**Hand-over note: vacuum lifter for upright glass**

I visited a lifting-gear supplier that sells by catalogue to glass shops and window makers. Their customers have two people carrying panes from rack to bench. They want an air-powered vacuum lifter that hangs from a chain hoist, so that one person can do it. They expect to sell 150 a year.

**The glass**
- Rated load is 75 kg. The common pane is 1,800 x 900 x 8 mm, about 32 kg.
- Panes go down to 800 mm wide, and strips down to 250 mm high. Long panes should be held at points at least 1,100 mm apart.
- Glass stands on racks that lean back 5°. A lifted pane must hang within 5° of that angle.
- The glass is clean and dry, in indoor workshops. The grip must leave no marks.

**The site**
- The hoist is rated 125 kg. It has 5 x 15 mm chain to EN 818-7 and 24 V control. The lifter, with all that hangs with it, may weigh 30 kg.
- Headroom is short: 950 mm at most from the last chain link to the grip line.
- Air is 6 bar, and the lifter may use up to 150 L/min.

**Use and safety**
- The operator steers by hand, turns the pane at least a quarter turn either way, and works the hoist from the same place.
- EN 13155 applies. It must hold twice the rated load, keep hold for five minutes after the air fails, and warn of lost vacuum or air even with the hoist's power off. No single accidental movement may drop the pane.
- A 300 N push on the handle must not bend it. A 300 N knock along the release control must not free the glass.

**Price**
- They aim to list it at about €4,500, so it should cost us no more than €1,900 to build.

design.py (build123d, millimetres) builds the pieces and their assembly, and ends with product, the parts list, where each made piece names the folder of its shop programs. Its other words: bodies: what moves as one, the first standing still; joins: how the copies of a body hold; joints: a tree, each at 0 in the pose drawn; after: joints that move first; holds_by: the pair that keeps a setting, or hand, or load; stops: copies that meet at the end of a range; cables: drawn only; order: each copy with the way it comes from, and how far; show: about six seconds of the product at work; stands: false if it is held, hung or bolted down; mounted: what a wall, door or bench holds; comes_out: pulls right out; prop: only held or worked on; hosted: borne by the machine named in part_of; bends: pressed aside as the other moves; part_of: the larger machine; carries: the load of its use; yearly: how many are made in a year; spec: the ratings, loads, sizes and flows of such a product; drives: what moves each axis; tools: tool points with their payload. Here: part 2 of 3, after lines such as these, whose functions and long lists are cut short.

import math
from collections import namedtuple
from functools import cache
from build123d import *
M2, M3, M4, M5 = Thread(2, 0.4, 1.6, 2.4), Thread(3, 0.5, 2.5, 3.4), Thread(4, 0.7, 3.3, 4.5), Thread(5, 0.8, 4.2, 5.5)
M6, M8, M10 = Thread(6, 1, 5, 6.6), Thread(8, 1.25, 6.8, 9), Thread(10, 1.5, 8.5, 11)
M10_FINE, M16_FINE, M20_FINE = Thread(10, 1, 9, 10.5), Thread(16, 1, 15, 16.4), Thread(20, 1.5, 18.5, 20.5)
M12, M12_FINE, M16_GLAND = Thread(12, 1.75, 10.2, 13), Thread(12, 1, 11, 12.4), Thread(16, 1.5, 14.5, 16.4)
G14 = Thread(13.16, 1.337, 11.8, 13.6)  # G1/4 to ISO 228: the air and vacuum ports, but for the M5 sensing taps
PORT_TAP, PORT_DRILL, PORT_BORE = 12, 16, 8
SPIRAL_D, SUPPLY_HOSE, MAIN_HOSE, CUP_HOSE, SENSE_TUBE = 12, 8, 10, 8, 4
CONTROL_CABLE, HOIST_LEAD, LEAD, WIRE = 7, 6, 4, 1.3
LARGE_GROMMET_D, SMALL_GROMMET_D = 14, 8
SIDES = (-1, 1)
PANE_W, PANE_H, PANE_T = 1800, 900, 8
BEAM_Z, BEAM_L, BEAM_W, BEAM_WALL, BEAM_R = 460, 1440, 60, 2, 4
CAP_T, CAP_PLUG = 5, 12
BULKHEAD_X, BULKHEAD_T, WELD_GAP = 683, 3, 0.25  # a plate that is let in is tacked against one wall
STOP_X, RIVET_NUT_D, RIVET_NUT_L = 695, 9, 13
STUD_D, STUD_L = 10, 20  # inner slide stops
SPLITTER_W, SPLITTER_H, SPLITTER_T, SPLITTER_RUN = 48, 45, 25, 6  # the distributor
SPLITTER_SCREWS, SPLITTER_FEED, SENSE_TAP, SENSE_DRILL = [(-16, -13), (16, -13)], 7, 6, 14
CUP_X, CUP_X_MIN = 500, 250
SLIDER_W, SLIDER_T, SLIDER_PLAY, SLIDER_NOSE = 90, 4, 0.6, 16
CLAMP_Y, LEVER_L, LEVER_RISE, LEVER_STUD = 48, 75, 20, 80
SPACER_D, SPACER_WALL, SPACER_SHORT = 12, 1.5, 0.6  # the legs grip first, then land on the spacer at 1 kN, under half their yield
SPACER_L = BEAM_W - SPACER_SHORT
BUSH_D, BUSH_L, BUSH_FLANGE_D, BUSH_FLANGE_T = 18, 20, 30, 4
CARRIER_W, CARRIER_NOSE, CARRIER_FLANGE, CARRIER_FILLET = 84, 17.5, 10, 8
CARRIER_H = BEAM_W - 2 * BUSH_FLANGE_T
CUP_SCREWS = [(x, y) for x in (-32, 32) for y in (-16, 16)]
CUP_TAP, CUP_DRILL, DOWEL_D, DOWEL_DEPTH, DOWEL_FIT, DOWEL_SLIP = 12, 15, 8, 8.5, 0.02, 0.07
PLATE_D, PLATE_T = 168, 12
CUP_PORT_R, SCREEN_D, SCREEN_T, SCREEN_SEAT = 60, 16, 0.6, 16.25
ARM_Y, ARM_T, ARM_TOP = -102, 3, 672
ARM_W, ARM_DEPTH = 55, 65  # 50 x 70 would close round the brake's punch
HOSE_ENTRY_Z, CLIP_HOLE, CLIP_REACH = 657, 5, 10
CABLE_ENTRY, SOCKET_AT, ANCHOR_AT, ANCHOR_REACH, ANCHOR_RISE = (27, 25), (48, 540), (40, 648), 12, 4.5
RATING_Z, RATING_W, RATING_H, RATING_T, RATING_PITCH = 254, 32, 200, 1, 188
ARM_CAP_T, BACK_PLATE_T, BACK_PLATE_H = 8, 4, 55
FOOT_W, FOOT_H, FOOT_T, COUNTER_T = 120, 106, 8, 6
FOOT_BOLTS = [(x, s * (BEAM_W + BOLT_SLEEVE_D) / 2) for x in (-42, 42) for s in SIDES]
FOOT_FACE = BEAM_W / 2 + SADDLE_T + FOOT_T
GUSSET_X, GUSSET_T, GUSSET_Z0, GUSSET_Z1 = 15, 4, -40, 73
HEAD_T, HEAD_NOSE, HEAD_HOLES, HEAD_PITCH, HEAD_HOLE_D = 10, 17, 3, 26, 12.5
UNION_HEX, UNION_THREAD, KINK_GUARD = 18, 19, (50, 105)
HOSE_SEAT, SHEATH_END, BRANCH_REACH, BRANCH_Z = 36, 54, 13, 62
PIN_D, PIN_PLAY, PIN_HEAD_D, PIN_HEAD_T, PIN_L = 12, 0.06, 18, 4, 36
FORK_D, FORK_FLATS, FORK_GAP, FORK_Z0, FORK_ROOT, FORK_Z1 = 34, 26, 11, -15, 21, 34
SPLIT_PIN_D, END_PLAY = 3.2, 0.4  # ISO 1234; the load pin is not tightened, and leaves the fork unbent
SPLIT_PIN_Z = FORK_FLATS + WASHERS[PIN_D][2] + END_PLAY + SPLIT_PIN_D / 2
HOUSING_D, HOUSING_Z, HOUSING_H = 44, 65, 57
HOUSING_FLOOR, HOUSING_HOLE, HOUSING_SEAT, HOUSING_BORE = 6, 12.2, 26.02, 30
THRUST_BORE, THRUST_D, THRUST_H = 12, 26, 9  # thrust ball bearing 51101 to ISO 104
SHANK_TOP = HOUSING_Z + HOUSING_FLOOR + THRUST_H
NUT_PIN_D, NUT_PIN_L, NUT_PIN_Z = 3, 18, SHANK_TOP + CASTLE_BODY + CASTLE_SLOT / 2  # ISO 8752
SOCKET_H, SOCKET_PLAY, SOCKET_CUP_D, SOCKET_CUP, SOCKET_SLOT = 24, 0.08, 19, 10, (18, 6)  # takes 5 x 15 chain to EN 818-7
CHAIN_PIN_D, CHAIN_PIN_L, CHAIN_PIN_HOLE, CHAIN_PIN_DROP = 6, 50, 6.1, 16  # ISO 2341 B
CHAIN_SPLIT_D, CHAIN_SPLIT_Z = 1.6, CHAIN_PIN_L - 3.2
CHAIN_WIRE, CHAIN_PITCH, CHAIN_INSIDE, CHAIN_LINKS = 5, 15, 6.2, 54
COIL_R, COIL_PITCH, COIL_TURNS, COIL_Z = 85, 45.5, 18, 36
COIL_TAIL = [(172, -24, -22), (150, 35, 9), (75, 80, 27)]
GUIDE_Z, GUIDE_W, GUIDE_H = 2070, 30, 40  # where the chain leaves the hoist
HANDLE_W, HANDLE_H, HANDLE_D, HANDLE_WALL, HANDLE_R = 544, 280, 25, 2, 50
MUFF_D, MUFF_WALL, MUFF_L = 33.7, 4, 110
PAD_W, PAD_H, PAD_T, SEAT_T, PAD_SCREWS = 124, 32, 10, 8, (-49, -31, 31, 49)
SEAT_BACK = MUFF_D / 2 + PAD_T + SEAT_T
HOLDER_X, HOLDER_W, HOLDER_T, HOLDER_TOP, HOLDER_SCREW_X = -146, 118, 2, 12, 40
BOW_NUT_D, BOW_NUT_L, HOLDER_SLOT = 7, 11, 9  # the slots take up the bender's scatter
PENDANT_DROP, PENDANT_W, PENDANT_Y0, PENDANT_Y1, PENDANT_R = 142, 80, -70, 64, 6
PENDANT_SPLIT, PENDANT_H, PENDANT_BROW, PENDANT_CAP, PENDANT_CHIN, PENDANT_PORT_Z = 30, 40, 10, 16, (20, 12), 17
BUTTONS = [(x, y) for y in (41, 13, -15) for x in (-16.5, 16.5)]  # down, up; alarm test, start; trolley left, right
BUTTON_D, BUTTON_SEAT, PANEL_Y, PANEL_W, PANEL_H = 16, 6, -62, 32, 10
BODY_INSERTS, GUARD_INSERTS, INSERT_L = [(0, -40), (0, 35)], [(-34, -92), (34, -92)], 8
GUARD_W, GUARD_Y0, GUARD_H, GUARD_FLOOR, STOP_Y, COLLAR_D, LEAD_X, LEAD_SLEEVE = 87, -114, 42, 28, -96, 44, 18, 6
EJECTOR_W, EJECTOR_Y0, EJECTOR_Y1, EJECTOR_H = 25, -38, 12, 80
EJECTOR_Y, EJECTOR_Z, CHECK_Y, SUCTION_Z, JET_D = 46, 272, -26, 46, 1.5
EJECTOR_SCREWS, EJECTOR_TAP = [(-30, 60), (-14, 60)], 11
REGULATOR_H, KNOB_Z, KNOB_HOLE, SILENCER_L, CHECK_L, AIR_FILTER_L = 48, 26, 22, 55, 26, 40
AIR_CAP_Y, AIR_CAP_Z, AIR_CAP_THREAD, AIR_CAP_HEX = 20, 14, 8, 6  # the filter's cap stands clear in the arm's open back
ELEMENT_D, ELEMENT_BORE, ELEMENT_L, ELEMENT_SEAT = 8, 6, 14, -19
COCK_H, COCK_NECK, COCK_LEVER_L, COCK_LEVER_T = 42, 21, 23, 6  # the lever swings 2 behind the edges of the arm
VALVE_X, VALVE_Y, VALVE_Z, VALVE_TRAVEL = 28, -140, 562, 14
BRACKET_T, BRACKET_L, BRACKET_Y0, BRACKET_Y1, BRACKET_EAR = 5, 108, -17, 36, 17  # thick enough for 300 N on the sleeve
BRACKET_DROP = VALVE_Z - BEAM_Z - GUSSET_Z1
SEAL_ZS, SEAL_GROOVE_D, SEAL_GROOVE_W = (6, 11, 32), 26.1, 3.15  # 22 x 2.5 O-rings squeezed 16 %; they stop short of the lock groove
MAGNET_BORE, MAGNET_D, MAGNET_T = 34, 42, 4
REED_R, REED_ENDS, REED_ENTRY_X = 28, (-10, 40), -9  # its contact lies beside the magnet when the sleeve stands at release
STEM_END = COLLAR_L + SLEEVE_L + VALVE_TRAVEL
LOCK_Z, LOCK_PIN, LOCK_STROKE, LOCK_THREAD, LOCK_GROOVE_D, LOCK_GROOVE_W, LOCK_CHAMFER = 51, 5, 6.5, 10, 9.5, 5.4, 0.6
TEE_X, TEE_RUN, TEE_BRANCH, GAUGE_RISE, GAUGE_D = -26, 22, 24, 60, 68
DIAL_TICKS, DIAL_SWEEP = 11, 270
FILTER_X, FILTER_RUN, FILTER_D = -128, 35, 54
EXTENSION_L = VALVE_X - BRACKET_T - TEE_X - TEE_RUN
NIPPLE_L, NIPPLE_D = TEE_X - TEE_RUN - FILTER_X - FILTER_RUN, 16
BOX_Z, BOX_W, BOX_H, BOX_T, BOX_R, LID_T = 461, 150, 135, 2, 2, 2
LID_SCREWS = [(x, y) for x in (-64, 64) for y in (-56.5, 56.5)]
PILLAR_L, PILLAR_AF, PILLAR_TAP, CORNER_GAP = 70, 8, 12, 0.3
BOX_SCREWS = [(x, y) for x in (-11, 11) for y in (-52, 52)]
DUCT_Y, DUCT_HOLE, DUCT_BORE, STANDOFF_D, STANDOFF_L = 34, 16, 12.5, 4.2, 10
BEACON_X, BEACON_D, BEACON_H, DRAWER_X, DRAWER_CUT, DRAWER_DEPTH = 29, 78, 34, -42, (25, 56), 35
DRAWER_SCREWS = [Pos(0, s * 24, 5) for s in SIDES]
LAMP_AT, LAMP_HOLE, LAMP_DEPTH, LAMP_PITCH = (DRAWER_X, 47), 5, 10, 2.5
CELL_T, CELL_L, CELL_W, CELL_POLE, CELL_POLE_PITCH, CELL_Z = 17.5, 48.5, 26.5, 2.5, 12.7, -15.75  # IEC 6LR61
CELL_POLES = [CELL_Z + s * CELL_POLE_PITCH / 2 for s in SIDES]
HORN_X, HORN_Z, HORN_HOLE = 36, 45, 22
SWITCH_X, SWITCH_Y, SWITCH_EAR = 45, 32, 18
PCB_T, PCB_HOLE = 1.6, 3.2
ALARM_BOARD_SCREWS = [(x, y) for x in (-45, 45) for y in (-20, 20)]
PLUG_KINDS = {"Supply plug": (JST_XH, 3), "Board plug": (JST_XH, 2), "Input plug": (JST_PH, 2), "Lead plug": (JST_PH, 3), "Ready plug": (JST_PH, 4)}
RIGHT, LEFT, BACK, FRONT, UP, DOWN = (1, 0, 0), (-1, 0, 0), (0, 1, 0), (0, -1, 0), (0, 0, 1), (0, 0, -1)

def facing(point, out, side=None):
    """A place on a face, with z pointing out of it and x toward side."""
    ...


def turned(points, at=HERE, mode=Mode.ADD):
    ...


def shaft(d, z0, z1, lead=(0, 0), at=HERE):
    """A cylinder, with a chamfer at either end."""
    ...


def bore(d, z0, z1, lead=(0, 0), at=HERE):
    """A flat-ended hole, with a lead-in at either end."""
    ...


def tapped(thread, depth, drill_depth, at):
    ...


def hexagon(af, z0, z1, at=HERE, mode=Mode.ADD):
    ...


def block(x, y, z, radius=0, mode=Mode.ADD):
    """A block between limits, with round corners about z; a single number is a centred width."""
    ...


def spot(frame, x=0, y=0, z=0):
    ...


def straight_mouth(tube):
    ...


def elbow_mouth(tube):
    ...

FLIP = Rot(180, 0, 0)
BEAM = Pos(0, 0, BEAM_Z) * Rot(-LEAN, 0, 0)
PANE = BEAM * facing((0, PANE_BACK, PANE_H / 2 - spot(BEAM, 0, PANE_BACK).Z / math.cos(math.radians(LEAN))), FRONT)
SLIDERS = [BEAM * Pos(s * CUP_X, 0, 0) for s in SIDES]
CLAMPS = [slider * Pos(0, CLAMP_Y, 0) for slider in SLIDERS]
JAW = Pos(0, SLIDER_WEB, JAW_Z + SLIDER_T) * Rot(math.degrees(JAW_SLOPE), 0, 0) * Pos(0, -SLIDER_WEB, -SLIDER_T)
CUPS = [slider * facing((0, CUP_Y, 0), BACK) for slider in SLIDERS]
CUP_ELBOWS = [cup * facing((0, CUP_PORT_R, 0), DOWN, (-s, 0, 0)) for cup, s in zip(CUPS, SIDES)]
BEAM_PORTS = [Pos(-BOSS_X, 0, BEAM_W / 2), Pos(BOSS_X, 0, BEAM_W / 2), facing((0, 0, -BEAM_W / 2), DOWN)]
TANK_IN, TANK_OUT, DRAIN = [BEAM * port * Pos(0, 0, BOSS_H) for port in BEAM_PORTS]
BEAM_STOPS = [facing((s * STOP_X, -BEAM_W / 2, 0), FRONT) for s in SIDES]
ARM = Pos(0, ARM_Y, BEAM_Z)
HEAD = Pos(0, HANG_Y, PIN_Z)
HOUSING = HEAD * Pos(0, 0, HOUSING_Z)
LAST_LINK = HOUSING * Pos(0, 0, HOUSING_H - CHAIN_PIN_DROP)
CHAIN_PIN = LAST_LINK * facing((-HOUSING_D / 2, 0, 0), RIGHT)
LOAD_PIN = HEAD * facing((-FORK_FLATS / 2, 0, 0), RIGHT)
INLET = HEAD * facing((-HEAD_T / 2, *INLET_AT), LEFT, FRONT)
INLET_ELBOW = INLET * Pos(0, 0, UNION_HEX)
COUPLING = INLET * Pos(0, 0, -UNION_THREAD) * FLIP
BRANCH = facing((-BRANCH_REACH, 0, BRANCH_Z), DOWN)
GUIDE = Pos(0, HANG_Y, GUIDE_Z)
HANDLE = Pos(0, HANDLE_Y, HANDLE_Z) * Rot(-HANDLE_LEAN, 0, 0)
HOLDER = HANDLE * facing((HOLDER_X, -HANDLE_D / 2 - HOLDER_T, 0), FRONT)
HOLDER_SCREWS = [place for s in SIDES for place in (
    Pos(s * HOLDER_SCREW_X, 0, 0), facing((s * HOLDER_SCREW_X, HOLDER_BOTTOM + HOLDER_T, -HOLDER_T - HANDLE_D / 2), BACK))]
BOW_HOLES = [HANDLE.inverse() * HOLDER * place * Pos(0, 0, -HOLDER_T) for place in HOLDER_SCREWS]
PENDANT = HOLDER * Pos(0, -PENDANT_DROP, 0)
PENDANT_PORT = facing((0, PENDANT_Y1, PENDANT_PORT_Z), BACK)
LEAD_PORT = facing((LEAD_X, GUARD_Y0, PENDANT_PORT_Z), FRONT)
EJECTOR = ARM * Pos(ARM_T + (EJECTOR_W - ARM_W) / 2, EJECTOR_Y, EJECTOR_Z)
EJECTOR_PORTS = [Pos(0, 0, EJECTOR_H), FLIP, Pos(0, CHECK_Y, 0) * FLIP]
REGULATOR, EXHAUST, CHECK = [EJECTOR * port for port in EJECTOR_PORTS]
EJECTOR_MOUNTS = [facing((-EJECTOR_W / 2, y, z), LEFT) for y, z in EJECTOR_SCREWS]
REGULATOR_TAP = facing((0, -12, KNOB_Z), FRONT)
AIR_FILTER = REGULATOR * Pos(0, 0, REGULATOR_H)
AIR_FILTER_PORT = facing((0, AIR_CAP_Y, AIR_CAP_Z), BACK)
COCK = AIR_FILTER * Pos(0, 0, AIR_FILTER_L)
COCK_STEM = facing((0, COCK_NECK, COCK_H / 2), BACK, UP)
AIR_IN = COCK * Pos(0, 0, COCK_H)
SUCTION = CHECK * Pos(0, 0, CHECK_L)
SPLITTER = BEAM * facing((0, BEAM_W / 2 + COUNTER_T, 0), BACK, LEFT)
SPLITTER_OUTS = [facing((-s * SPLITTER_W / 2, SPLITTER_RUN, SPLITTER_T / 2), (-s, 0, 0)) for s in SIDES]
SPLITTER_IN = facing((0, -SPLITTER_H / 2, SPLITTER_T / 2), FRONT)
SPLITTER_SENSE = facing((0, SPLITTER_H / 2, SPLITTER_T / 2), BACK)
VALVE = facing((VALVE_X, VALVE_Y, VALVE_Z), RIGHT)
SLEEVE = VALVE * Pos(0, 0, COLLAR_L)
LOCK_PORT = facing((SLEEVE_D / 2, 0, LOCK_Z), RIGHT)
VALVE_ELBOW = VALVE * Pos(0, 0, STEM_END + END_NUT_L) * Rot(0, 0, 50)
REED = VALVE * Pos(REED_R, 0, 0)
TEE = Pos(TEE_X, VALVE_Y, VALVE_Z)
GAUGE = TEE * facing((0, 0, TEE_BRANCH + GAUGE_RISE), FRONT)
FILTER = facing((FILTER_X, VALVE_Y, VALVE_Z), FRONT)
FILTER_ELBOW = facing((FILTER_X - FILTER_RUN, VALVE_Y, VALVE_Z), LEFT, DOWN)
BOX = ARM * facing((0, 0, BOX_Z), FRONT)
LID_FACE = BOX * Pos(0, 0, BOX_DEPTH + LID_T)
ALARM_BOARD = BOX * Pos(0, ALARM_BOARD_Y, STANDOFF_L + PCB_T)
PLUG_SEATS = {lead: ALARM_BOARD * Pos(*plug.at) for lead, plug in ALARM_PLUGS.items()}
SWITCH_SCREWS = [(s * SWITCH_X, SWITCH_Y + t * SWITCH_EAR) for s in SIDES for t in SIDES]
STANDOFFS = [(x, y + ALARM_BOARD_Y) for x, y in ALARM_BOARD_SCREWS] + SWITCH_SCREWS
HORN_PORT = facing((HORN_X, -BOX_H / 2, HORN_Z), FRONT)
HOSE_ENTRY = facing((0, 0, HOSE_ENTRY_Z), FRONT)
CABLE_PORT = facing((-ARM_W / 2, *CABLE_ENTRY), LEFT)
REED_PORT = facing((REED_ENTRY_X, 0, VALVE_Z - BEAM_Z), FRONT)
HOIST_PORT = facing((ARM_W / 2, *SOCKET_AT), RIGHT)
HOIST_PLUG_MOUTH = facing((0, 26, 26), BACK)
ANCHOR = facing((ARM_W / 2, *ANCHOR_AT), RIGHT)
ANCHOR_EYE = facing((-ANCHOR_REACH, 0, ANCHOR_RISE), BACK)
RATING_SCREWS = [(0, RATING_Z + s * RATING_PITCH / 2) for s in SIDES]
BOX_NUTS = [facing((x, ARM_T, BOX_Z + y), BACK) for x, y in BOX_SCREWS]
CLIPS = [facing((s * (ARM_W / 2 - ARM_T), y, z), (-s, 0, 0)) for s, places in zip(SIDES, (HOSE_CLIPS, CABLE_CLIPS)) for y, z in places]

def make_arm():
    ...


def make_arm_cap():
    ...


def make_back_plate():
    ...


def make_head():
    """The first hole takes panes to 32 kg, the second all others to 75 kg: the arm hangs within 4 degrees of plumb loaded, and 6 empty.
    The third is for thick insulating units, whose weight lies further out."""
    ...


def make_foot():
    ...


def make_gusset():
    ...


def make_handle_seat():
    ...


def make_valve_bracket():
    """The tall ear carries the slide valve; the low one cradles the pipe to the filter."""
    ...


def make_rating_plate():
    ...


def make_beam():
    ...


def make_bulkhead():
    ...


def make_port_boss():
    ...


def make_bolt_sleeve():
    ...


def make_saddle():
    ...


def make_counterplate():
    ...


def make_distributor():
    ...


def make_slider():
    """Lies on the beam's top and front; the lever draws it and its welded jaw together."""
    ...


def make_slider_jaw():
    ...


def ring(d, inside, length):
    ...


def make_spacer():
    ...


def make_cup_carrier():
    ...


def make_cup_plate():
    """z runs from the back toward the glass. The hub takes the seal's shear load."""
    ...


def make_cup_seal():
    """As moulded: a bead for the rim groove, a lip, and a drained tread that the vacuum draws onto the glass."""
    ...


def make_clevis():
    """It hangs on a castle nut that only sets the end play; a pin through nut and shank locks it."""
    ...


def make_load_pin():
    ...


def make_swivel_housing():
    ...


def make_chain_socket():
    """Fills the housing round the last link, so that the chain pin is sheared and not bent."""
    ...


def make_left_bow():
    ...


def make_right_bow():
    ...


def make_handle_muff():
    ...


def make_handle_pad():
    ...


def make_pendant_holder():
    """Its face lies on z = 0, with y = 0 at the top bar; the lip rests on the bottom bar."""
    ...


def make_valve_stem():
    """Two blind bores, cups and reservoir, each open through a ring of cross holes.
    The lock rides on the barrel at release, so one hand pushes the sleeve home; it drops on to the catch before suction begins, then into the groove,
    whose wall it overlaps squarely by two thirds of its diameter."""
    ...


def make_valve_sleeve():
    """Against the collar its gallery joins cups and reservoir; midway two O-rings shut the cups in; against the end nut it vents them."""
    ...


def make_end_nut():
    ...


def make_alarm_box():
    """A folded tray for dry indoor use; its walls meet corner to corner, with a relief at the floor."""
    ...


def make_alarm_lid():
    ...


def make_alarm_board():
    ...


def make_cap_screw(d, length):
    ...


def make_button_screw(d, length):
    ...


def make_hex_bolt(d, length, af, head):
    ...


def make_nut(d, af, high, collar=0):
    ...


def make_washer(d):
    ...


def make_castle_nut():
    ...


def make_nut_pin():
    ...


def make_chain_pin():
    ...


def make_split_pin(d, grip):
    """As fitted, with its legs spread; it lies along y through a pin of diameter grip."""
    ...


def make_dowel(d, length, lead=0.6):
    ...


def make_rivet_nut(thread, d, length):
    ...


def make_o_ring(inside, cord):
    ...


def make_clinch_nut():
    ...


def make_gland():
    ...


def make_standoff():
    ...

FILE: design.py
@cache
def make_pillar():
    with BuildPart() as pillar:
        hexagon(PILLAR_AF, 0, PILLAR_L)
        for end in (FLIP, Pos(0, 0, PILLAR_L)):
            tapped(M4, PILLAR_TAP, PILLAR_TAP + 2, end)
    return pillar.part


@cache
def make_grommet(hole, inside, wall=ARM_T):
    with BuildPart() as grommet:
        shaft(hole + 4, 0, 2, (0, 1))
        shaft(hole, -wall, 0)
        shaft(hole + 2, -wall - 1.5, -wall, (1, 0))
        bore(inside, -wall - 1.5, 2)
    return grommet.part


@cache
def make_hose_clip():
    with BuildPart() as clip:
        shaft(CLIP_HOLE + 0.8, -ARM_T - 2, -ARM_T, (1, 0))
        shaft(CLIP_HOLE - 0.2, -ARM_T, 0)
        block(8, 8, (0, 4))
        eye = facing((0, 0, CLIP_REACH), BACK)
        shaft(MAIN_HOSE + 4, -3, 3, at=eye)
        bore(MAIN_HOSE + 0.6, -4, 4, at=eye)
        block(1.6, 8, (-ARM_T - 2, 0), mode=Mode.SUBTRACT)
    return clip.part


def make_p_clip():
    with BuildPart() as clip:
        block((-ANCHOR_REACH, 5), 10, (0, 1), 1)
        shaft(2 * ANCHOR_RISE - 0.2, -5, 5, at=ANCHOR_EYE)
        bore(HOIST_LEAD, -5, 5, at=ANCHOR_EYE)
        bore(M4.clear, 0, 1)
    return clip.part


def make_thrust_seat():
    """The housing washer with the ball cage."""
    with BuildPart() as race:
        shaft(THRUST_D, 0, THRUST_H / 3, (0.3, 0))
        shaft(THRUST_D - 2, THRUST_H / 3, 2 * THRUST_H / 3)
        bore(THRUST_BORE + 1, 0, THRUST_H)
    return race.part


def make_thrust_washer():
    return ring(THRUST_D - 0.3, THRUST_BORE, THRUST_H / 3)


def make_chain():
    r = (CHAIN_INSIDE + CHAIN_WIRE) / 2
    with BuildPart() as link:
        with BuildSketch(Plane.YZ, mode=Mode.PRIVATE) as oval:
            with Locations((0, CHAIN_PITCH / 2)):
                SlotOverall(CHAIN_PITCH + CHAIN_WIRE, 2 * r, rotation=90)
        with BuildSketch(Plane((0, r, CHAIN_PITCH / 2))):
            Circle(CHAIN_WIRE / 2)
        sweep(path=oval.sketch.wire())
    return Part([Pos(0, 0, k * CHAIN_PITCH) * Rot(0, 0, 90 * k) * link.solid() for k in range(CHAIN_LINKS)])


def make_chain_guide():
    with BuildPart() as guide:
        shaft(GUIDE_W, 0, GUIDE_H, (3, 0))
        bore(CHAIN_INSIDE + 2 * CHAIN_WIRE + 0.06, 0, GUIDE_H, (2, 0))
    return guide.part


def make_spiral_hose():
    """The lowest turns of the recoil line, which runs on up round the chain: the air hose and eight control cores in one sheath."""
    step, coupling = 120, HEAD.inverse() * COUPLING
    reach = COIL_R / math.cos(math.radians(step / 2))
    corners = [spot(Rot(0, 0, a), 0, reach, COIL_Z + COIL_PITCH * a / 360) for a in range(-step // 2, 360 * COIL_TURNS + step, step)]
    with BuildPart() as hose:
        with BuildLine() as coil:
            end = Line(spot(coupling, z=SHEATH_END), spot(coupling, z=KINK_GUARD[1] + 2))
            Spline(end @ 1, *COIL_TAIL, (0, COIL_R, COIL_Z), tangents=(end % 1, corners[1] - corners[0]))
            for a, b, c in zip(corners, corners[1:], corners[2:]):
                TangentArc((a + b) / 2, (b + c) / 2, tangent=b - a)
        with BuildSketch(Plane(coupling).offset(SHEATH_END)):
            Circle(SPIRAL_D / 2)  # bore and cores are left out
        sweep(path=coil.wire())
    return hose.part


def make_pane():
    with BuildPart() as pane:
        block(PANE_W, PANE_H, (0, PANE_T))
    return pane.part


@cache
def make_end_cap():
    inside = BEAM_W - 2 * BEAM_WALL
    with BuildPart() as cap:
        block(BEAM_W, BEAM_W, (0, CAP_T), BEAM_R)
        fillet(cap.edges().group_by(Axis.Z)[-1], 2)
        block(inside, inside, (-CAP_PLUG, 0), BEAM_R)
        chamfer(cap.edges().group_by(Axis.Z)[0], 1)
        block(inside - 5, inside - 5, (-CAP_PLUG, 2), 2, Mode.SUBTRACT)
    return cap.part


@cache
def make_rubber_bush():
    with BuildPart() as bush:
        shaft(BUSH_D, -BUSH_L, 0, (1, 0))
        shaft(BUSH_FLANGE_D, 0, BUSH_FLANGE_T, (0, 1))
        bore(SPACER_D, -BUSH_L, BUSH_FLANGE_T)
    return bush.part


@cache
def make_screen():
    with BuildPart() as screen:
        shaft(SCREEN_D, 0, SCREEN_T)
        with GridLocations(2.2, 2.2, 3, 3):
            Box(1.8, 1.8, 2, mode=Mode.SUBTRACT)
    return screen.part


@cache
def make_clamp_lever():
    grip = Plane(Pos(0, 0, 31) * Rot(-LEVER_RISE, 0, 0) * facing((0, 0, 0), FRONT))
    with BuildPart() as lever:
        for along, w, h in ((0, 17, 14), (LEVER_L, 13, 11)):
            with BuildSketch(grip.offset(along)):
                RectangleRounded(w, h, 4)
        loft()
        with Locations(grip.offset(LEVER_L - 2)):
            Sphere(8.5)
        turned([(0, 0), (7, 0), (7, 7), (9, 7), (11.5, 34), (10, 40), (5, 42), (0, 42)])
        shaft(M8.d, -LEVER_STUD, 0, (0.8, 0))
    return lever.part


# ================================================================ bought pneumatics
@cache
def make_straight_fitting(tube):
    thread, stub, af = (M5, 4, 10) if tube == SENSE_TUBE else (G14, 8, 17)
    mouth = straight_mouth(tube).position.Z
    with BuildPart() as fitting:
        shaft(thread.d, -stub, 0, (0.5, 0))
        hexagon(af, 0, 7)
        shaft(tube + 5, 7, mouth - 3, (0, 0.5))
        shaft(tube + 3, mouth - 3, mouth)
        bore(0.7 * tube, -stub, mouth)
        bore(tube, 6, mouth)
    return fitting.part


@cache
def make_elbow(tube):
    mouth = elbow_mouth(tube)
    leg, high = mouth.position.X, mouth.position.Z
    with BuildPart() as elbow:
        shaft(G14.d, -8, 0, (0.5, 0))
        hexagon(2 * tube + 1, 0, 6)
        shaft(2 * tube - 2, 6, high)
        shaft(2 * tube + 1, -leg - tube - 1, -4, (2, 1), mouth)
        shaft(tube + 6, -4, 0, (0, 0.5), mouth)
        bore(tube - 3, -8, high)
        bore(tube - 2, -leg - tube / 2, 0, at=mouth)
        bore(tube + 0.2, -16, 0, at=mouth)
    return elbow.part


@cache
def make_bulkhead_union():
    with BuildPart() as union:
        hexagon(24, 0, UNION_HEX)
        shaft(M20_FINE.d, -UNION_THREAD, 0, (1, 0))
        bore(G14.d, -UNION_THREAD, UNION_HEX)
    return union.part


def make_coupling_plug():
    with BuildPart() as plug:
        shaft(G14.d, -9, 0, (0.5, 0))
        hexagon(17, 0, 6)
        shaft(11, 6, 26, (0, 1))
        bore(7.2, -9, 26)
    return plug.part


def make_quick_coupling():
    with BuildPart() as coupling:
        end = KINK_GUARD[0]
        turned([(0, 8), (10, 8), (11, 9), (11, 28), (8.5, 30), (8.5, end), (0, end)])
        bore(11, 0, 26)
        bore(7.2, 0, end)
        bore(SUPPLY_HOSE, HOSE_SEAT, end)
    return coupling.part


def make_kink_guard():
    """The spiral's moulded end: the hose goes on into the coupling, and the cores branch off behind it."""
    root, tip = KINK_GUARD
    with BuildPart() as guard:
        shaft(SUPPLY_HOSE, HOSE_SEAT, root)
        turned([(0, root), (8.5, root), (7, tip), (0, tip)])
        shaft(HOIST_LEAD + 2, -20, 0, (2, 1), BRANCH)
        block((-BRANCH_REACH, 0), 5, (BRANCH_Z + 4, BRANCH_Z + 17))
        bore(SUPPLY_HOSE - 2, HOSE_SEAT, tip)
        bore(SPIRAL_D, SHEATH_END, tip)
    return guard.part


def make_ejector():
    """Air runs down through a Laval jet, a coned mixing tube and a diffuser; the second port below draws on the chamber between them."""
    jet, chamber = JET_D / 2, (SUCTION_Z - 3, SUCTION_Z + 3)
    with BuildPart() as ejector:
        block(EJECTOR_W, (EJECTOR_Y0, EJECTOR_Y1), (0, EJECTOR_H), 2)
        for port in EJECTOR_PORTS:
            bore(G14.d, -PORT_TAP, 0, at=port)
        turned([(0, PORT_TAP), (3.5, PORT_TAP), (1.7, 30), (1.7, 39), (3, chamber[0]), (5, chamber[0]), (5, chamber[1]), (1.4, chamber[1]),
                (jet, 56), (jet, 57), (3.5, 62), (3.5, EJECTOR_H), (0, EJECTOR_H)], mode=Mode.SUBTRACT)
        bore(7, 0, chamber[1], at=Pos(0, CHECK_Y, 0))
        bore(5, 0, -CHECK_Y, at=facing((0, 0, SUCTION_Z), FRONT))
        for mount in EJECTOR_MOUNTS:
            bore(M5.d, -EJECTOR_TAP, 0, at=mount)
    return ejector.part


def make_check_valve():
    """Its sprung poppet is left out."""
    with BuildPart() as valve:
        hexagon(17, 0, CHECK_L)
        shaft(G14.d, -9, 0, (0.5, 0))
        bore(7, -9, CHECK_L)
        bore(G14.d, CHECK_L - 11, CHECK_L)
    return valve.part


def make_air_filter():
    """Air comes down into the chamber, passes inward through the element and leaves by its seat. The body stays in the line."""
    with BuildPart() as body:
        block(22, 22, (0, AIR_FILTER_L), 3)
        shaft(20, -AIR_CAP_Y, 0, (0, 0.5), AIR_FILTER_PORT)
        shaft(G14.d, -10, 0, (0.5, 0))
        bore(G14.d, AIR_FILTER_L - 12, AIR_FILTER_L)
        bore(5, AIR_CAP_Z, AIR_FILTER_L, at=Pos(0, 4, 0))
        bore(G14.d, -AIR_CAP_THREAD - 2, 0, at=AIR_FILTER_PORT)
        bore(G14.core, ELEMENT_SEAT, 0, at=AIR_FILTER_PORT)
        bore(ELEMENT_BORE, ELEMENT_SEAT - 8, 0, at=AIR_FILTER_PORT)
        bore(5, 1, AIR_CAP_Z, at=Pos(0, -3, 0))
        bore(PORT_BORE, -10, 4)
    return body.part


def make_air_filter_element():
    """A cage; the 40 um mesh over its windows is left out."""
    with BuildPart() as element:
        shaft(ELEMENT_D, 0, ELEMENT_L, (0.2, 0.2))
        bore(ELEMENT_BORE, 0, ELEMENT_L)
        block(ELEMENT_D + 2, 3, (2, ELEMENT_L - 3), mode=Mode.SUBTRACT)
        block(3, ELEMENT_D + 2, (2, ELEMENT_L - 3), mode=Mode.SUBTRACT)
    return element.part


def make_air_filter_cap():
    """It holds the element on its seat; its sealing ring is left out."""
    with BuildPart() as cap:
        shaft(G14.d, -AIR_CAP_THREAD, 0, (0.5, 0))
        hexagon(17, 0, AIR_CAP_HEX)
        bore(ELEMENT_D + 0.2, -AIR_CAP_THREAD, ELEMENT_SEAT + ELEMENT_L, (0.5, 0))
    return cap.part


def make_regulator():
    with BuildPart() as regulator:
        block(22, 24, (0, REGULATOR_H), 3)
        shaft(G14.d, -10, 0, (0.5, 0))
        shaft(KNOB_HOLE - 3, 11, 20, (0, 1.5), facing((0, 0, KNOB_Z), LEFT))
        hexagon(5, 16, 20, facing((0, 0, KNOB_Z), LEFT), Mode.SUBTRACT)
        bore(7, -10, REGULATOR_H)
        bore(G14.d, REGULATOR_H - 12, REGULATOR_H)
        tapped(M5, 6, 11, REGULATOR_TAP)
    return regulator.part


def make_shut_off_cock():
    with BuildPart() as cock:
        hexagon(19, 0, COCK_H)
        shaft(G14.d, -10, 0, (0.5, 0))
        shaft(10, 9 - COCK_NECK, 0, at=COCK_STEM)
        bore(6.1, -8, 0, at=COCK_STEM)
        bore(7.6, -8, -6, at=COCK_STEM)
        bore(PORT_BORE, -10, COCK_H)
        bore(G14.d, COCK_H - 12, COCK_H)
    return cock.part


def make_cock_lever():
    with BuildPart() as lever:
        block((0, COCK_LEVER_L), 8, (0, COCK_LEVER_T), 2)
        shaft(12, 0, COCK_LEVER_T)
        shaft(6, -6.1, 0)
        shaft(7.5, -7.9, -6.1)
    return lever.part


def make_silencer():
    with BuildPart() as silencer:
        shaft(G14.d, -9, 0, (0.5, 0))
        shaft(22, 0, SILENCER_L, (2, 2))
        bore(PORT_BORE, -9, SILENCER_L)
        bore(16, 6, SILENCER_L - 5)
    return silencer.part


def make_lock_body():
    with BuildPart() as body:
        shaft(M10_FINE.d, -LOCK_THREAD, 0, (0.5, 0))
        hexagon(12, 0, 6)
        bore(LOCK_PIN + 0.1, -LOCK_THREAD, 6)
    return body.part


def make_lock_plunger():
    with BuildPart() as plunger:
        shaft(LOCK_PIN, -LOCK_THREAD - LOCK_STROKE, 6, (0.4, 0))
        turned([(0, 6), (6, 6), (6, 15), (10.5, 18), (10.5, 22), (8, 24), (0, 24)])
    return plunger.part


def make_ring_magnet():
    return ring(MAGNET_D, MAGNET_BORE, MAGNET_T)


def make_extension():
    with BuildPart() as extension:
        hexagon(19, 0, EXTENSION_L)
        shaft(G14.d, -10, 0, (0.5, 0))
        bore(PORT_BORE, -10, EXTENSION_L)
        bore(G14.d, EXTENSION_L - 13, EXTENSION_L)
    return extension.part


def make_tee():
    with BuildPart() as tee:
        run = facing((0, 0, 0), RIGHT)
        shaft(20, -TEE_RUN, TEE_RUN, at=run)
        shaft(19, 0, TEE_BRANCH)
        ports = [facing((s * TEE_RUN, 0, 0), (s, 0, 0)) for s in SIDES] + [Pos(0, 0, TEE_BRANCH)]
        for port in ports:
            shaft(23, -6, 0, (1, 1), port)
            bore(G14.d, -13, 0, at=port)
        bore(10, -TEE_RUN, TEE_RUN, at=run)
        bore(PORT_BORE, 0, TEE_BRANCH)
    return tee.part


def make_nipple():
    with BuildPart() as nipple:
        shaft(G14.d, -10, NIPPLE_L + 10, (0.5, 0.5))
        shaft(NIPPLE_D, 0, NIPPLE_L)
        hexagon(22, 0, 16)
        bore(PORT_BORE, -10, NIPPLE_L + 10)
    return nipple.part


def make_filter_head():
    with BuildPart() as head:
        shaft(FILTER_D, -14, 24)
        fillet(head.edges().sort_by(Axis.Z)[-1], 10)
        shaft(24, -FILTER_RUN, FILTER_RUN, (1, 1), facing((0, 0, 0), RIGHT))
        for s, x in zip(SIDES, (-16, 0)):
            port = facing((s * FILTER_RUN, 0, 0), (s, 0, 0))
            bore(G14.d, -12, 0, at=port)
            bore(PORT_BORE, abs(x) - FILTER_RUN - 4, 0, at=port)
            bore(7, -14, 0, at=Pos(x, 0, 0))
    return head.part


def make_filter_bowl():
    with BuildPart() as bowl:
        shaft(48, -62, -14, (5, 0))
        bore(42, -58, -14)
    return bowl.part


def make_filter_element():
    return ring(22, 14, 38)


def make_gauge_case():
    with BuildPart() as case:
        shaft(GAUGE_D, -17, 13, (3, 1))
        bore(GAUGE_D - 8, 4, 12)
        bore(GAUGE_D - 10, 12, 13)
        block(14, (-GAUGE_D, 2 - GAUGE_D / 2), 14, mode=Mode.SUBTRACT)
    return case.part


def make_gauge_stem():
    with BuildPart() as stem:
        shaft(G14.d, -11, 0, (0.5, 0))
        hexagon(19, 0, 9)
        block(14, 14, (9, GAUGE_RISE - GAUGE_D / 2 + 2))
        bore(3, -11, 20)
    return stem.part


def make_gauge_dial():
    with BuildPart() as dial:
        shaft(GAUGE_D - 8, 4, 7)
        bore(2.1, 4, 7)
        with BuildSketch(Plane.XY.offset(7)):
            with PolarLocations(25, DIAL_TICKS, 90 - DIAL_SWEEP / 2, DIAL_SWEEP, endpoint=True):
                Rectangle(5, 0.8)
        extrude(amount=-0.3, mode=Mode.SUBTRACT)
    return dial.part


def make_gauge_needle():
    with BuildPart() as needle:
        with BuildSketch(Plane.XY.offset(8)):
            Polygon((-10, -1.8), (25, -0.4), (25, 0.4), (-10, 1.8), align=None)
            Circle(3)
        extrude(amount=0.6)
        shaft(2, 4, 8)
    return needle.part


def make_gauge_window():
    with BuildPart() as window:
        shaft(GAUGE_D - 8, 7, 12)
        bore(GAUGE_D - 11, 7, 10)
    return window.part


# ================================================================ bought electrics
def tags(pitch, at):
    """A pair of solder tags, 4 long."""
    for s in SIDES:
        shaft(1.5, -2, 4, at=at * Pos(s * pitch / 2, 0, 0))


def make_reed_sensor():
    with BuildPart() as sensor:
        shaft(M6.d, *REED_ENDS, (0.4, 0.4))
    return sensor.part


def make_air_switch(side):
    """A diaphragm switch with its hose barb toward the given side."""
    with BuildPart() as switch:
        block(10, 2 * SWITCH_EAR + 8, (0, 3), 4)
        block(25, 25, (0, 21), 4)
        shaft(3, 12, 22, (0, 0.5), facing((0, 0, 11), (side, 0, 0)))
        tags(12, facing((0, -12.5, 18), FRONT))
        with GridLocations(0, 2 * SWITCH_EAR, 1, 2):
            Hole(PCB_HOLE / 2)
    return switch.part


def make_horn():
    with BuildPart() as horn:
        shaft(HORN_HOLE + 7, 0, 3, (0, 1))
        shaft(HORN_HOLE, -20, 0, (0.5, 0))
        bore(6, -4, 3)
        tags(8, facing((0, 0, -20), DOWN))
    return horn.part


def make_beacon_base():
    with BuildPart() as base:
        shaft(BEACON_D + 2, 0, 3, (0, 0.5))
        shaft(M20_FINE.d, -14, 0, (1, 0))
        shaft(BEACON_D - 10, 3, 5)
        shaft(BEACON_D - 9, 5, 7, (0, 0.5))  # the lens snaps over this bead
        shaft(24, 7, 10, (0, 2))
        tags(8, facing((0, 0, -14), DOWN))
    return base.part


def make_beacon_lens():
    with BuildPart() as lens:
        turned([(0, 3), (BEACON_D / 2, 3), (BEACON_D / 2 - 2, BEACON_H), (0, BEACON_H)])
        fillet(lens.edges().filter_by(GeomType.CIRCLE).sort_by(Axis.Z)[-1], 4)
        bore(BEACON_D - 10, 3, BEACON_H - 3)
        bore(BEACON_D - 9, 5, 7)
    return lens.part


def make_ready_lamp():
    with BuildPart() as lamp:
        shaft(LAMP_HOLE + 1, 0, 2, (0, 1.5))
        shaft(LAMP_HOLE - 0.1, -LAMP_DEPTH, 0)
        shaft(LAMP_HOLE + 0.7, -LID_T - 2, -LID_T, (0.6, 0))  # snap barb
        tags(LAMP_PITCH, facing((0, 0, -LAMP_DEPTH), DOWN))
    return lamp.part


def make_battery_holder():
    w, h = DRAWER_CUT
    with BuildPart() as holder:
        block(w + 7, h + 8, (0, 2), 12)
        block(w - 0.4, h - 0.4, (-DRAWER_DEPTH, 0), 1)
        block(w + 1, 12, (-LID_T - 2, -LID_T))  # snap barbs
        block(w - 3.4, h - 3.4, (2 - DRAWER_DEPTH, 2), 1, Mode.SUBTRACT)
        for z in CELL_POLES:
            block(3.2, (-h, 0), (z + 4.4, z + 5), mode=Mode.SUBTRACT)
        tags(8, facing((0, -15, -DRAWER_DEPTH), DOWN))
    return holder.part


def make_battery_drawer():
    w, h = DRAWER_CUT
    with BuildPart() as drawer:
        block(w + 1, h + 2, (2, 5), 9)
        block(w - 3.8, h - 3.8, (2.5 - DRAWER_DEPTH, 2), 1)
        block((-CELL_T / 2, w), CELL_L + 0.1, (CELL_Z - CELL_W / 2, CELL_Z + CELL_W / 2 + 0.2), mode=Mode.SUBTRACT)
        block(4, (-h, 0), (-DRAWER_DEPTH, -3), mode=Mode.SUBTRACT)  # way for the contacts
        block(12, (-18, -14), (3, 5), 1.5, Mode.SUBTRACT)
        for screw in DRAWER_SCREWS:
            bore(M2.d, -4, 0, at=screw)
    return drawer.part


@cache
def make_drawer_screw():
    with BuildPart() as screw:
        shaft(M2.d, -3, 0)
        shaft(4.4, 0, 1.4, (0, 0.6))
        block(5, 0.6, (0.7, 1.4), mode=Mode.SUBTRACT)
    return screw.part


def make_battery():
    with BuildPart() as battery:
        block(CELL_T, (CELL_POLE - CELL_L / 2, CELL_L / 2), CELL_W, 2)
        for s, d in zip(SIDES, (8.5, 5.7)):
            shaft(d, -CELL_POLE, 0, (0, 0.5), facing((0, -CELL_L / 2, s * CELL_POLE_PITCH / 2), FRONT))
    return battery.part


@cache
def make_battery_contact():
    """A bowed leaf with its tang in the holder's end wall."""
    rise = (DRAWER_CUT[1] - 3.4 - CELL_L) / 2 + 0.2
    with BuildPart() as contact:
        with BuildSketch(Plane.YZ):
            Polygon((0, -5), (rise, -1), (rise, 1), (0, 5), (0, 4.4), (rise - 0.3, 0.9), (rise - 0.3, -0.9), (0, -4.4), align=None)
        extrude(amount=1.6, both=True)
        block(3.2, (-1.4, 0), (4.4, 5))
    return contact.part


@cache
def make_upright_plug(piece):
    """A keyed JST header with its plug in it."""
    series, poles = PLUG_KINDS[piece]
    width = (poles - 1) * series.pitch + series.ends
    with BuildPart() as plug:
        block(width, series.depth, (0, series.header))
        block(width - 1.6, series.depth - 1.6, (series.header, series.mated))
    return plug.part


def make_pendant_body():
    """The hoist maker's sealed pendant; its interlocked contact blocks and gaskets are left out."""
    with BuildPart() as body:
        block(PENDANT_W, (PENDANT_Y0, PENDANT_Y1 - PENDANT_CAP), (0, PENDANT_SPLIT))
        fillet(body.edges().filter_by(Axis.Y).group_by(Axis.Z)[0], 2)
        for x, y in BODY_INSERTS:
            bore(M4.d, 0, INSERT_L, at=Pos(x, y, 0))
    return body.part


def make_pendant_cover():
    x, (dx, dy) = PENDANT_W / 2, PENDANT_CHIN
    with BuildPart() as cover:
        with BuildSketch(Plane.XY.offset(PENDANT_SPLIT)) as outline:
            with BuildLine():
                edge = Polyline((-x, PENDANT_Y1), (-x, PENDANT_Y0 + dy), (dx - x, PENDANT_Y0), (x - dx, PENDANT_Y0), (x, PENDANT_Y0 + dy), (x, PENDANT_Y1))
                ThreePointArc(edge @ 1, (0, PENDANT_Y1 + PENDANT_BROW), edge @ 0)
            make_face()
            fillet(outline.vertices(), PENDANT_R)
        extrude(amount=PENDANT_H - PENDANT_SPLIT)
        fillet(cover.edges().group_by(Axis.Z)[-1], 2)
        block(PENDANT_W - 1, (PENDANT_Y1 - PENDANT_CAP, PENDANT_Y1), (0, PENDANT_SPLIT), 2)
        block(PANEL_W, (PANEL_Y - PANEL_H / 2, PANEL_Y + PANEL_H / 2), (PENDANT_H - 1, PENDANT_H), 1, Mode.SUBTRACT)
        for u, v in BUTTONS:
            bore(BUTTON_D, -BUTTON_SEAT, 0, at=Pos(u, v, PENDANT_H))
        bore(M20_FINE.d, -12, 0, at=PENDANT_PORT)
    return cover.part


def make_pendant_panel():
    with BuildPart() as panel:
        block(PANEL_W, PANEL_H, (-1, 0), 1)
    return panel.part


def make_stop_guard():
    """Its cheeks keep the stop button from being knocked."""
    with BuildPart() as guard:
        block(GUARD_W, (GUARD_Y0, PENDANT_Y0), (0, GUARD_H), PENDANT_R)
        fillet(guard.edges().group_by(Axis.Z)[-1], 2)
        with BuildSketch(Plane.XY.offset(GUARD_FLOOR)):
            SlotCenterPoint((0, GUARD_Y0), (0, STOP_Y), COLLAR_D + 1)
        extrude(amount=GUARD_H, mode=Mode.SUBTRACT)
        for x, y in GUARD_INSERTS:
            bore(M4.d, 0, INSERT_L, at=Pos(x, y, 0))
        bore(BUTTON_D, -BUTTON_SEAT, 0, at=Pos(0, STOP_Y, GUARD_FLOOR))
        shaft(LEAD + 6, 0, LEAD_SLEEVE, (0, 2), LEAD_PORT)
    return guard.part


@cache
def make_push_button():
    with BuildPart() as button:
        shaft(21, 0, 2, (0, 0.8))
        shaft(15, 2, 4, (0, 1))
        shaft(BUTTON_D, -BUTTON_SEAT, 0)
    return button.part


def make_stop_button():
    with BuildPart() as button:
        shaft(26, 8, 16)
        fillet(button.edges().sort_by(Axis.Z)[-1], 5)
        shaft(20, 0, 8)
        shaft(BUTTON_D, -BUTTON_SEAT - 1, 0)
    return button.part


def make_stop_collar():
    return ring(COLLAR_D, BUTTON_D, 1)


def make_pendant_socket():
    with BuildPart() as socket:
        shaft(M20_FINE.d, -10, 0, (0.8, 0))
        hexagon(24, 0, 7)
        shaft(23, 7, 30, (0, 1))
    return socket.part


def make_pendant_plug():
    with BuildPart() as plug:
        shaft(32, 30, 41, (1, 1))
        shaft(20, 41, 47)
        shaft(32, 47, 57, (1, 2))
    return plug.part


def make_hoist_socket():
    with BuildPart() as socket:
        shaft(M16_FINE.d, -9, 0)
        shaft(14, -16, -9)
        hexagon(19, 0, 3)
        shaft(M12_FINE.d, 3, 14, (0, 0.5))  # M12, A-coded, to IEC 61076-2-101
        bore(9, 6, 14)
    return socket.part


def make_hoist_plug():
    with BuildPart() as plug:
        shaft(15, 5, 17, (0.5, 0.5))
        shaft(13, 17, 33, (0, 2))
        shaft(11, -26, 0, (0, 1.5), HOIST_PLUG_MOUTH)
        bore(M12_FINE.d, 5, 14)
    return plug.part


# ================================================================ assembly
if __name__ == "__main__":
    assembly = Compound(children=[
        ARM * make_arm(),  # Arm-1
        ARM * Pos(0, ARM_DEPTH / 2, ARM_TOP) * make_arm_cap(),  # Arm cap-1
        ARM * facing((-WELD_GAP, ARM_DEPTH, ARM_TOP - BACK_PLATE_H / 2), FRONT) * make_back_plate(),  # Back plate-1
        HEAD * facing((-HEAD_T / 2, 0, 0), RIGHT) * make_head(),  # Head-1
        BEAM * facing((0, FOOT_T - FOOT_FACE, 0), FRONT) * make_foot(),  # Foot-1
        *[ARM * facing((s * GUSSET_X - GUSSET_T / 2, 0, 0), RIGHT) * make_gusset() for s in SIDES],  # Gusset
        HANDLE * facing((0, SEAT_BACK, 0), FRONT) * make_handle_seat(),  # Handle seat-1
        Pos(VALVE_X - BRACKET_L / 2, VALVE_Y, VALVE_Z - BRACKET_DROP) * make_valve_bracket(),  # Valve bracket-1
        ARM * facing((0, 0, RATING_Z), FRONT) * make_rating_plate(),  # Rating plate-1
        *[ARM * facing((x, -RATING_T, z), FRONT) * make_button_screw(3, 4) for x, z in RATING_SCREWS],  # Rating screw
        ARM * HOSE_ENTRY * make_grommet(LARGE_GROMMET_D, MAIN_HOSE),  # Large grommet-1
        ARM * CABLE_PORT * make_gland(),  # Gland-1
        ARM * CABLE_PORT * facing((0, 0, -ARM_T), DOWN) * make_nut(16, 19, 4),  # Gland nut-1
        *[ARM * nut * make_clinch_nut() for nut in BOX_NUTS],  # Clinch nut
        ARM * REED_PORT * make_grommet(SMALL_GROMMET_D, LEAD),  # Small grommet-1
        *[ARM * clip * make_hose_clip() for clip in CLIPS],  # Hose clip
        ARM * HOIST_PORT * make_hoist_socket(),  # Hoist socket-1
        ARM * HOIST_PORT * facing((0, 0, -ARM_T), DOWN) * make_nut(16, 19, 3),  # Panel nut-1
        ARM * HOIST_PORT * make_hoist_plug(),  # Hoist plug-1
        ARM * ANCHOR * make_p_clip(),  # Cable clamp-1
        ARM * ANCHOR * Pos(0, 0, 1) * make_button_screw(4, 6),  # Clamp screw-1

        BEAM * make_beam(),  # Beam-1
        *[BEAM * facing((s * BULKHEAD_X, 0, -WELD_GAP), (s, 0, 0)) * make_bulkhead() for s in SIDES],  # Bulkhead
        *[BEAM * port * make_port_boss() for port in BEAM_PORTS],  # Port boss

        *[BEAM * facing((s * (CUP_X_MIN - CARRIER_NOSE - STUD_D / 2), BEAM_W / 2, 0), BACK) * make_dowel(STUD_D, STUD_L, 0) for s in SIDES],  # Stop stud
        *[BEAM * facing((x, BEAM_W / 2, z), FRONT) * make_bolt_sleeve() for x, z in FOOT_BOLTS],  # Bolt sleeve
        *[BEAM * stop * make_rivet_nut(M6, RIVET_NUT_D, RIVET_NUT_L) for stop in BEAM_STOPS],  # Rivet nut
        *[BEAM * stop * make_cap_screw(6, 12) for stop in BEAM_STOPS],  # Stop screw
        *[BEAM * facing((s * BEAM_L / 2, 0, 0), (s, 0, 0)) * make_end_cap() for s in SIDES],  # End cap
        DRAIN * make_hex_bolt(G14.d, 8, 17, 6),  # Drain plug-1
        BEAM * facing((0, -BEAM_W / 2, 0), FRONT) * make_saddle(),  # Saddle-1
        SPLITTER * Pos(0, 0, -COUNTER_T) * make_counterplate(),  # Counterplate-1
        *[BEAM * facing((x, -FOOT_FACE, z), FRONT) * make_hex_bolt(10, 90, 16, 6.4) for x, z in FOOT_BOLTS],  # Foot bolt
        *[SPLITTER * Pos(-x, z, 0) * make_nut(10, 16, 8.4, 3) for x, z in FOOT_BOLTS],  # Locknut
        SPLITTER * make_distributor(),  # Distributor-1
        *[SPLITTER * Pos(x, y, SPLITTER_T) * make_cap_screw(5, 30) for x, y in SPLITTER_SCREWS],  # Distributor screw

        *[slider * make_slider() for slider in SLIDERS],  # Slider
        *[slider * JAW * make_slider_jaw() for slider in SLIDERS],  # Slider jaw
        *[clamp * facing((0, 0, spot(JAW, y=CLAMP_Y - 7).Z), DOWN) * make_nut(8, 14, 6.5) for clamp in CLAMPS],  # Weld nut
        *[clamp * Pos(0, 0, BEAM_W / 2 + SLIDER_T) * make_washer(8) for clamp in CLAMPS],  # Lever washer
        *[clamp * Pos(0, 0, BEAM_W / 2 + SLIDER_T + 1.6) * make_clamp_lever() for clamp in CLAMPS],  # Clamp lever
        *[clamp * Pos(0, 0, BEAM_W / 2 - SPACER_L) * make_spacer() for clamp in CLAMPS],  # Spacer
        *[clamp * facing((0, 0, s * CARRIER_H / 2), (0, 0, s)) * make_rubber_bush() for clamp in CLAMPS for s in SIDES],  # Rubber bush
        *[clamp * make_cup_carrier() for clamp in CLAMPS],  # Cup carrier
        *[cup * make_cup_plate() for cup in CUPS],  # Cup plate
        *[cup * make_cup_seal() for cup in CUPS],  # Cup seal
        *[cup * Pos(0, CUP_PORT_R, PLATE_T - SCREEN_T) * make_screen() for cup in CUPS],  # Screen
        *[cup * Pos(0, 0, -8) * make_dowel(DOWEL_D, 16) for cup in CUPS],  # Cup dowel
        *[cup * facing((x, y, -CARRIER_FLANGE), DOWN) * make_cap_screw(6, 20) for cup in CUPS for x, y in CUP_SCREWS],  # Cup screw
        *[place * make_elbow(CUP_HOSE) for place in CUP_ELBOWS],  # Cup elbow
        PANE * make_pane(),  # Pane-1

        HEAD * make_clevis(),  # Clevis-1
        LOAD_PIN * make_load_pin(),  # Load pin-1
        LOAD_PIN * Pos(0, 0, FORK_FLATS) * make_washer(PIN_D),  # Washer-1
        LOAD_PIN * Pos(0, 0, SPLIT_PIN_Z) * make_split_pin(SPLIT_PIN_D, PIN_D),  # Split pin-1
        HEAD * Pos(0, 0, SHANK_TOP) * make_castle_nut(),  # Castle nut-1
        HEAD * facing((0, 0, NUT_PIN_Z), RIGHT) * make_nut_pin(),  # Nut pin-1
        HOUSING * make_swivel_housing(),  # Swivel housing-1
        HOUSING * Pos(0, 0, HOUSING_FLOOR) * make_thrust_seat(),  # Thrust bearing seat-1
        HEAD * Pos(0, 0, SHANK_TOP - THRUST_H / 3) * make_thrust_washer(),  # Thrust bearing ring-1
        HOUSING * Pos(0, 0, HOUSING_H - SOCKET_H) * make_chain_socket(),  # Chain socket-1
        CHAIN_PIN * make_chain_pin(),  # Chain pin-1
        CHAIN_PIN * Pos(0, 0, HOUSING_D) * make_washer(CHAIN_PIN_D),  # Chain washer-1
        CHAIN_PIN * Pos(0, 0, CHAIN_SPLIT_Z) * make_split_pin(CHAIN_SPLIT_D, CHAIN_PIN_D),  # Chain split pin-1
        LAST_LINK * Pos(0, 0, -CHAIN_PIN_D / 2) * make_chain(),  # Chain-1
        GUIDE * make_chain_guide(),  # Chain guide-1
        HEAD * make_spiral_hose(),  # Spiral hose-1
        COUPLING * make_kink_guard(),  # Kink guard-1
        INLET * make_bulkhead_union(),  # Bulkhead union-1
        COUPLING * make_coupling_plug(),  # Coupling plug-1
        COUPLING * make_quick_coupling(),  # Quick coupling-1

        EJECTOR * make_ejector(),  # Ejector-1
        EXHAUST * make_silencer(),  # Silencer-1
        CHECK * make_check_valve(),  # Check valve-1
        REGULATOR * make_regulator(),  # Regulator-1
        AIR_FILTER * make_air_filter(),  # Air filter-1
        AIR_FILTER * AIR_FILTER_PORT * Pos(0, 0, ELEMENT_SEAT) * make_air_filter_element(),  # Air filter element-1
        AIR_FILTER * AIR_FILTER_PORT * make_air_filter_cap(),  # Air filter cap-1
        COCK * make_shut_off_cock(),  # Shut-off cock-1
        COCK * COCK_STEM * make_cock_lever(),  # Cock lever-1
        *[EJECTOR * mount * Pos(0, 0, ARM_T) * make_button_screw(5, 12) for mount in EJECTOR_MOUNTS],  # Ejector screw
        *[place * make_straight_fitting(MAIN_HOSE) for place in (AIR_IN, SUCTION, TANK_IN, TANK_OUT, SPLITTER * SPLITTER_IN)],  # Main fitting
        *[SPLITTER * port * make_straight_fitting(CUP_HOSE) for port in SPLITTER_OUTS],  # Cup fitting
        *[place * make_straight_fitting(SENSE_TUBE) for place in (REGULATOR * REGULATOR_TAP, SPLITTER * SPLITTER_SENSE)],  # Sensing fitting
        *[place * make_elbow(MAIN_HOSE) for place in (INLET_ELBOW, VALVE_ELBOW, FILTER_ELBOW)],  # Main elbow

        VALVE * make_valve_stem(),  # Valve stem-1
        SLEEVE * make_valve_sleeve(),  # Valve sleeve-1
        *[SLEEVE * Pos(0, 0, z) * make_o_ring(22, 2.5) for z in SEAL_ZS],  # Sleeve O-ring
        SLEEVE * make_ring_magnet(),  # Ring magnet-1
        SLEEVE * LOCK_PORT * make_lock_body(),  # Lock body-1
        SLEEVE * LOCK_PORT * make_lock_plunger(),  # Lock plunger-1
        VALVE * Pos(0, 0, STEM_END) * make_end_nut(),  # End nut-1
        REED * make_reed_sensor(),  # Reed sensor-1
        REED * facing((0, 0, -BRACKET_T), DOWN, BACK) * make_nut(6, 10, 3.2),  # Sensor nut-1
        TEE * facing((TEE_RUN, 0, 0), RIGHT, UP) * make_extension(),  # Extension-1
        TEE * make_tee(),  # Tee-1
        TEE * facing((-TEE_RUN, 0, 0), LEFT) * make_nipple(),  # Nipple-1
        TEE * Pos(0, 0, TEE_BRANCH) * make_gauge_stem(),  # Gauge stem-1
        GAUGE * make_gauge_case(),  # Gauge case-1
        GAUGE * make_gauge_dial(),  # Gauge dial-1
        GAUGE * Rot(0, 0, 90 - DIAL_SWEEP / 2) * make_gauge_needle(),  # Gauge needle-1
        GAUGE * make_gauge_window(),  # Gauge window-1
        FILTER * make_filter_head(),  # Filter head-1
        FILTER * make_filter_bowl(),  # Filter bowl-1
        FILTER * Pos(0, 0, -14) * FLIP * make_filter_element(),  # Filter element-1

        HANDLE * make_left_bow(),  # Left bow-1
        HANDLE * make_right_bow(),  # Right bow-1
        HANDLE * facing((-MUFF_L / 2, 0, (MUFF_D - HANDLE_D) / 2 - MUFF_WALL), RIGHT) * make_handle_muff(),  # Handle muff-1
        HANDLE * facing((0, MUFF_D / 2, 0), BACK) * make_handle_pad(),  # Handle pad-1
        *[HANDLE * facing((x, SEAT_BACK, 0), BACK) * make_cap_screw(8, 16) for x in PAD_SCREWS],  # Handle screw
        *[HANDLE * hole * make_rivet_nut(M5, BOW_NUT_D, BOW_NUT_L) for hole in BOW_HOLES],  # Bow nut
        HOLDER * make_pendant_holder(),  # Pendant holder-1
        *[HOLDER * place * make_button_screw(5, 12) for place in HOLDER_SCREWS],  # Holder screw
        PENDANT * make_pendant_body(),  # Pendant body-1
        PENDANT * make_pendant_cover(),  # Pendant cover-1
        PENDANT * Pos(0, PANEL_Y, PENDANT_H) * make_pendant_panel(),  # Pendant panel-1
        PENDANT * make_stop_guard(),  # Stop guard-1
        PENDANT * Pos(*BUTTONS[0], PENDANT_H) * make_push_button(),  # Down button-1
        PENDANT * Pos(*BUTTONS[1], PENDANT_H) * make_push_button(),  # Up button-1
        PENDANT * Pos(*BUTTONS[2], PENDANT_H) * make_push_button(),  # Test button-1
        PENDANT * Pos(*BUTTONS[3], PENDANT_H) * make_push_button(),  # Start button-1
        PENDANT * Pos(*BUTTONS[4], PENDANT_H) * make_push_button(),  # Left button-1
        PENDANT * Pos(*BUTTONS[5], PENDANT_H) * make_push_button(),  # Right button-1
        PENDANT * Pos(0, STOP_Y, GUARD_FLOOR) * make_stop_collar(),  # Stop collar-1
        PENDANT * Pos(0, STOP_Y, GUARD_FLOOR + 1) * make_stop_button(),  # Stop button-1
        PENDANT * PENDANT_PORT * make_pendant_socket(),  # Pendant socket-1
        PENDANT * PENDANT_PORT * make_pendant_plug(),  # Pendant plug-1
        *[PENDANT * facing((x, y, -HOLDER_T), DOWN) * make_button_screw(4, 8) for x, y in BODY_INSERTS + GUARD_INSERTS],  # Case screw

        BOX * make_alarm_box(),  # Alarm box-1
        LID_FACE * make_alarm_lid(),  # Alarm lid-1
        *[BOX * Pos(x, y, BOX_T) * make_button_screw(4, 8) for x, y in BOX_SCREWS],  # Case screw
        *[BOX * facing((x, y, 0), DOWN) * make_button_screw(4, 8) for x, y in LID_SCREWS],  # Case screw
        BOX * Pos(0, DUCT_Y, BOX_T) * make_grommet(DUCT_HOLE, DUCT_BORE, BOX_T + ARM_T),  # Duct grommet-1
        *[BOX * Pos(x, y, 0) * make_standoff() for x, y in STANDOFFS],  # Standoff
        *[BOX * Pos(x, y, BOX_T) * make_pillar() for x, y in LID_SCREWS],  # Pillar
        *[LID_FACE * Pos(x, y, 0) * make_button_screw(4, 12) for x, y in LID_SCREWS],  # Lid screw
        ALARM_BOARD * Pos(0, 0, -PCB_T) * make_alarm_board(),  # Alarm board-1
        PLUG_SEATS["battery"] * make_upright_plug("Supply plug"),  # Supply plug-1
        *[PLUG_SEATS[lead] * make_upright_plug("Board plug") for lead in ("beacon", "horn")],  # Board plug
        *[PLUG_SEATS[lead] * make_upright_plug("Input plug") for lead in ("vacuum", "pressure")],  # Input plug
        *[PLUG_SEATS[lead] * make_upright_plug("Lead plug") for lead in ("reed", "test")],  # Lead plug
        PLUG_SEATS["lamp"] * make_upright_plug("Ready plug"),  # Ready plug-1
        *[ALARM_BOARD * Pos(x, y) * make_button_screw(3, 8) for x, y in ALARM_BOARD_SCREWS],  # Standoff screw
        BOX * Pos(-SWITCH_X, SWITCH_Y, STANDOFF_L) * make_air_switch(1),  # Pressure switch-1
        BOX * Pos(SWITCH_X, SWITCH_Y, STANDOFF_L) * make_air_switch(-1),  # Vacuum switch-1
        *[BOX * Pos(x, y, STANDOFF_L + 3) * make_button_screw(3, 8) for x, y in SWITCH_SCREWS],  # Standoff screw
        BOX * HORN_PORT * make_horn(),  # Horn-1
        BOX * HORN_PORT * facing((0, 0, -BOX_T), DOWN) * make_nut(HORN_HOLE, 27, 4),  # Horn nut-1
        LID_FACE * Pos(BEACON_X, 0, 0) * make_beacon_base(),  # Beacon base-1
        LID_FACE * Pos(BEACON_X, 0, 0) * make_beacon_lens(),  # Beacon lens-1
        LID_FACE * Pos(*LAMP_AT) * make_ready_lamp(),  # Ready lamp-1
        LID_FACE * Pos(DRAWER_X, 0, 0) * make_battery_holder(),  # Battery holder-1
        LID_FACE * Pos(DRAWER_X, 0, 0) * make_battery_drawer(),  # Battery drawer-1
        *[LID_FACE * Pos(DRAWER_X, 0, 0) * screw * make_drawer_screw() for screw in DRAWER_SCREWS],  # Drawer screw
        LID_FACE * Pos(DRAWER_X, 0, CELL_Z) * make_battery(),  # Battery-1
        *[LID_FACE * Pos(DRAWER_X, 1.7 - DRAWER_CUT[1] / 2, z) * make_battery_contact() for z in CELL_POLES],  # Battery contact
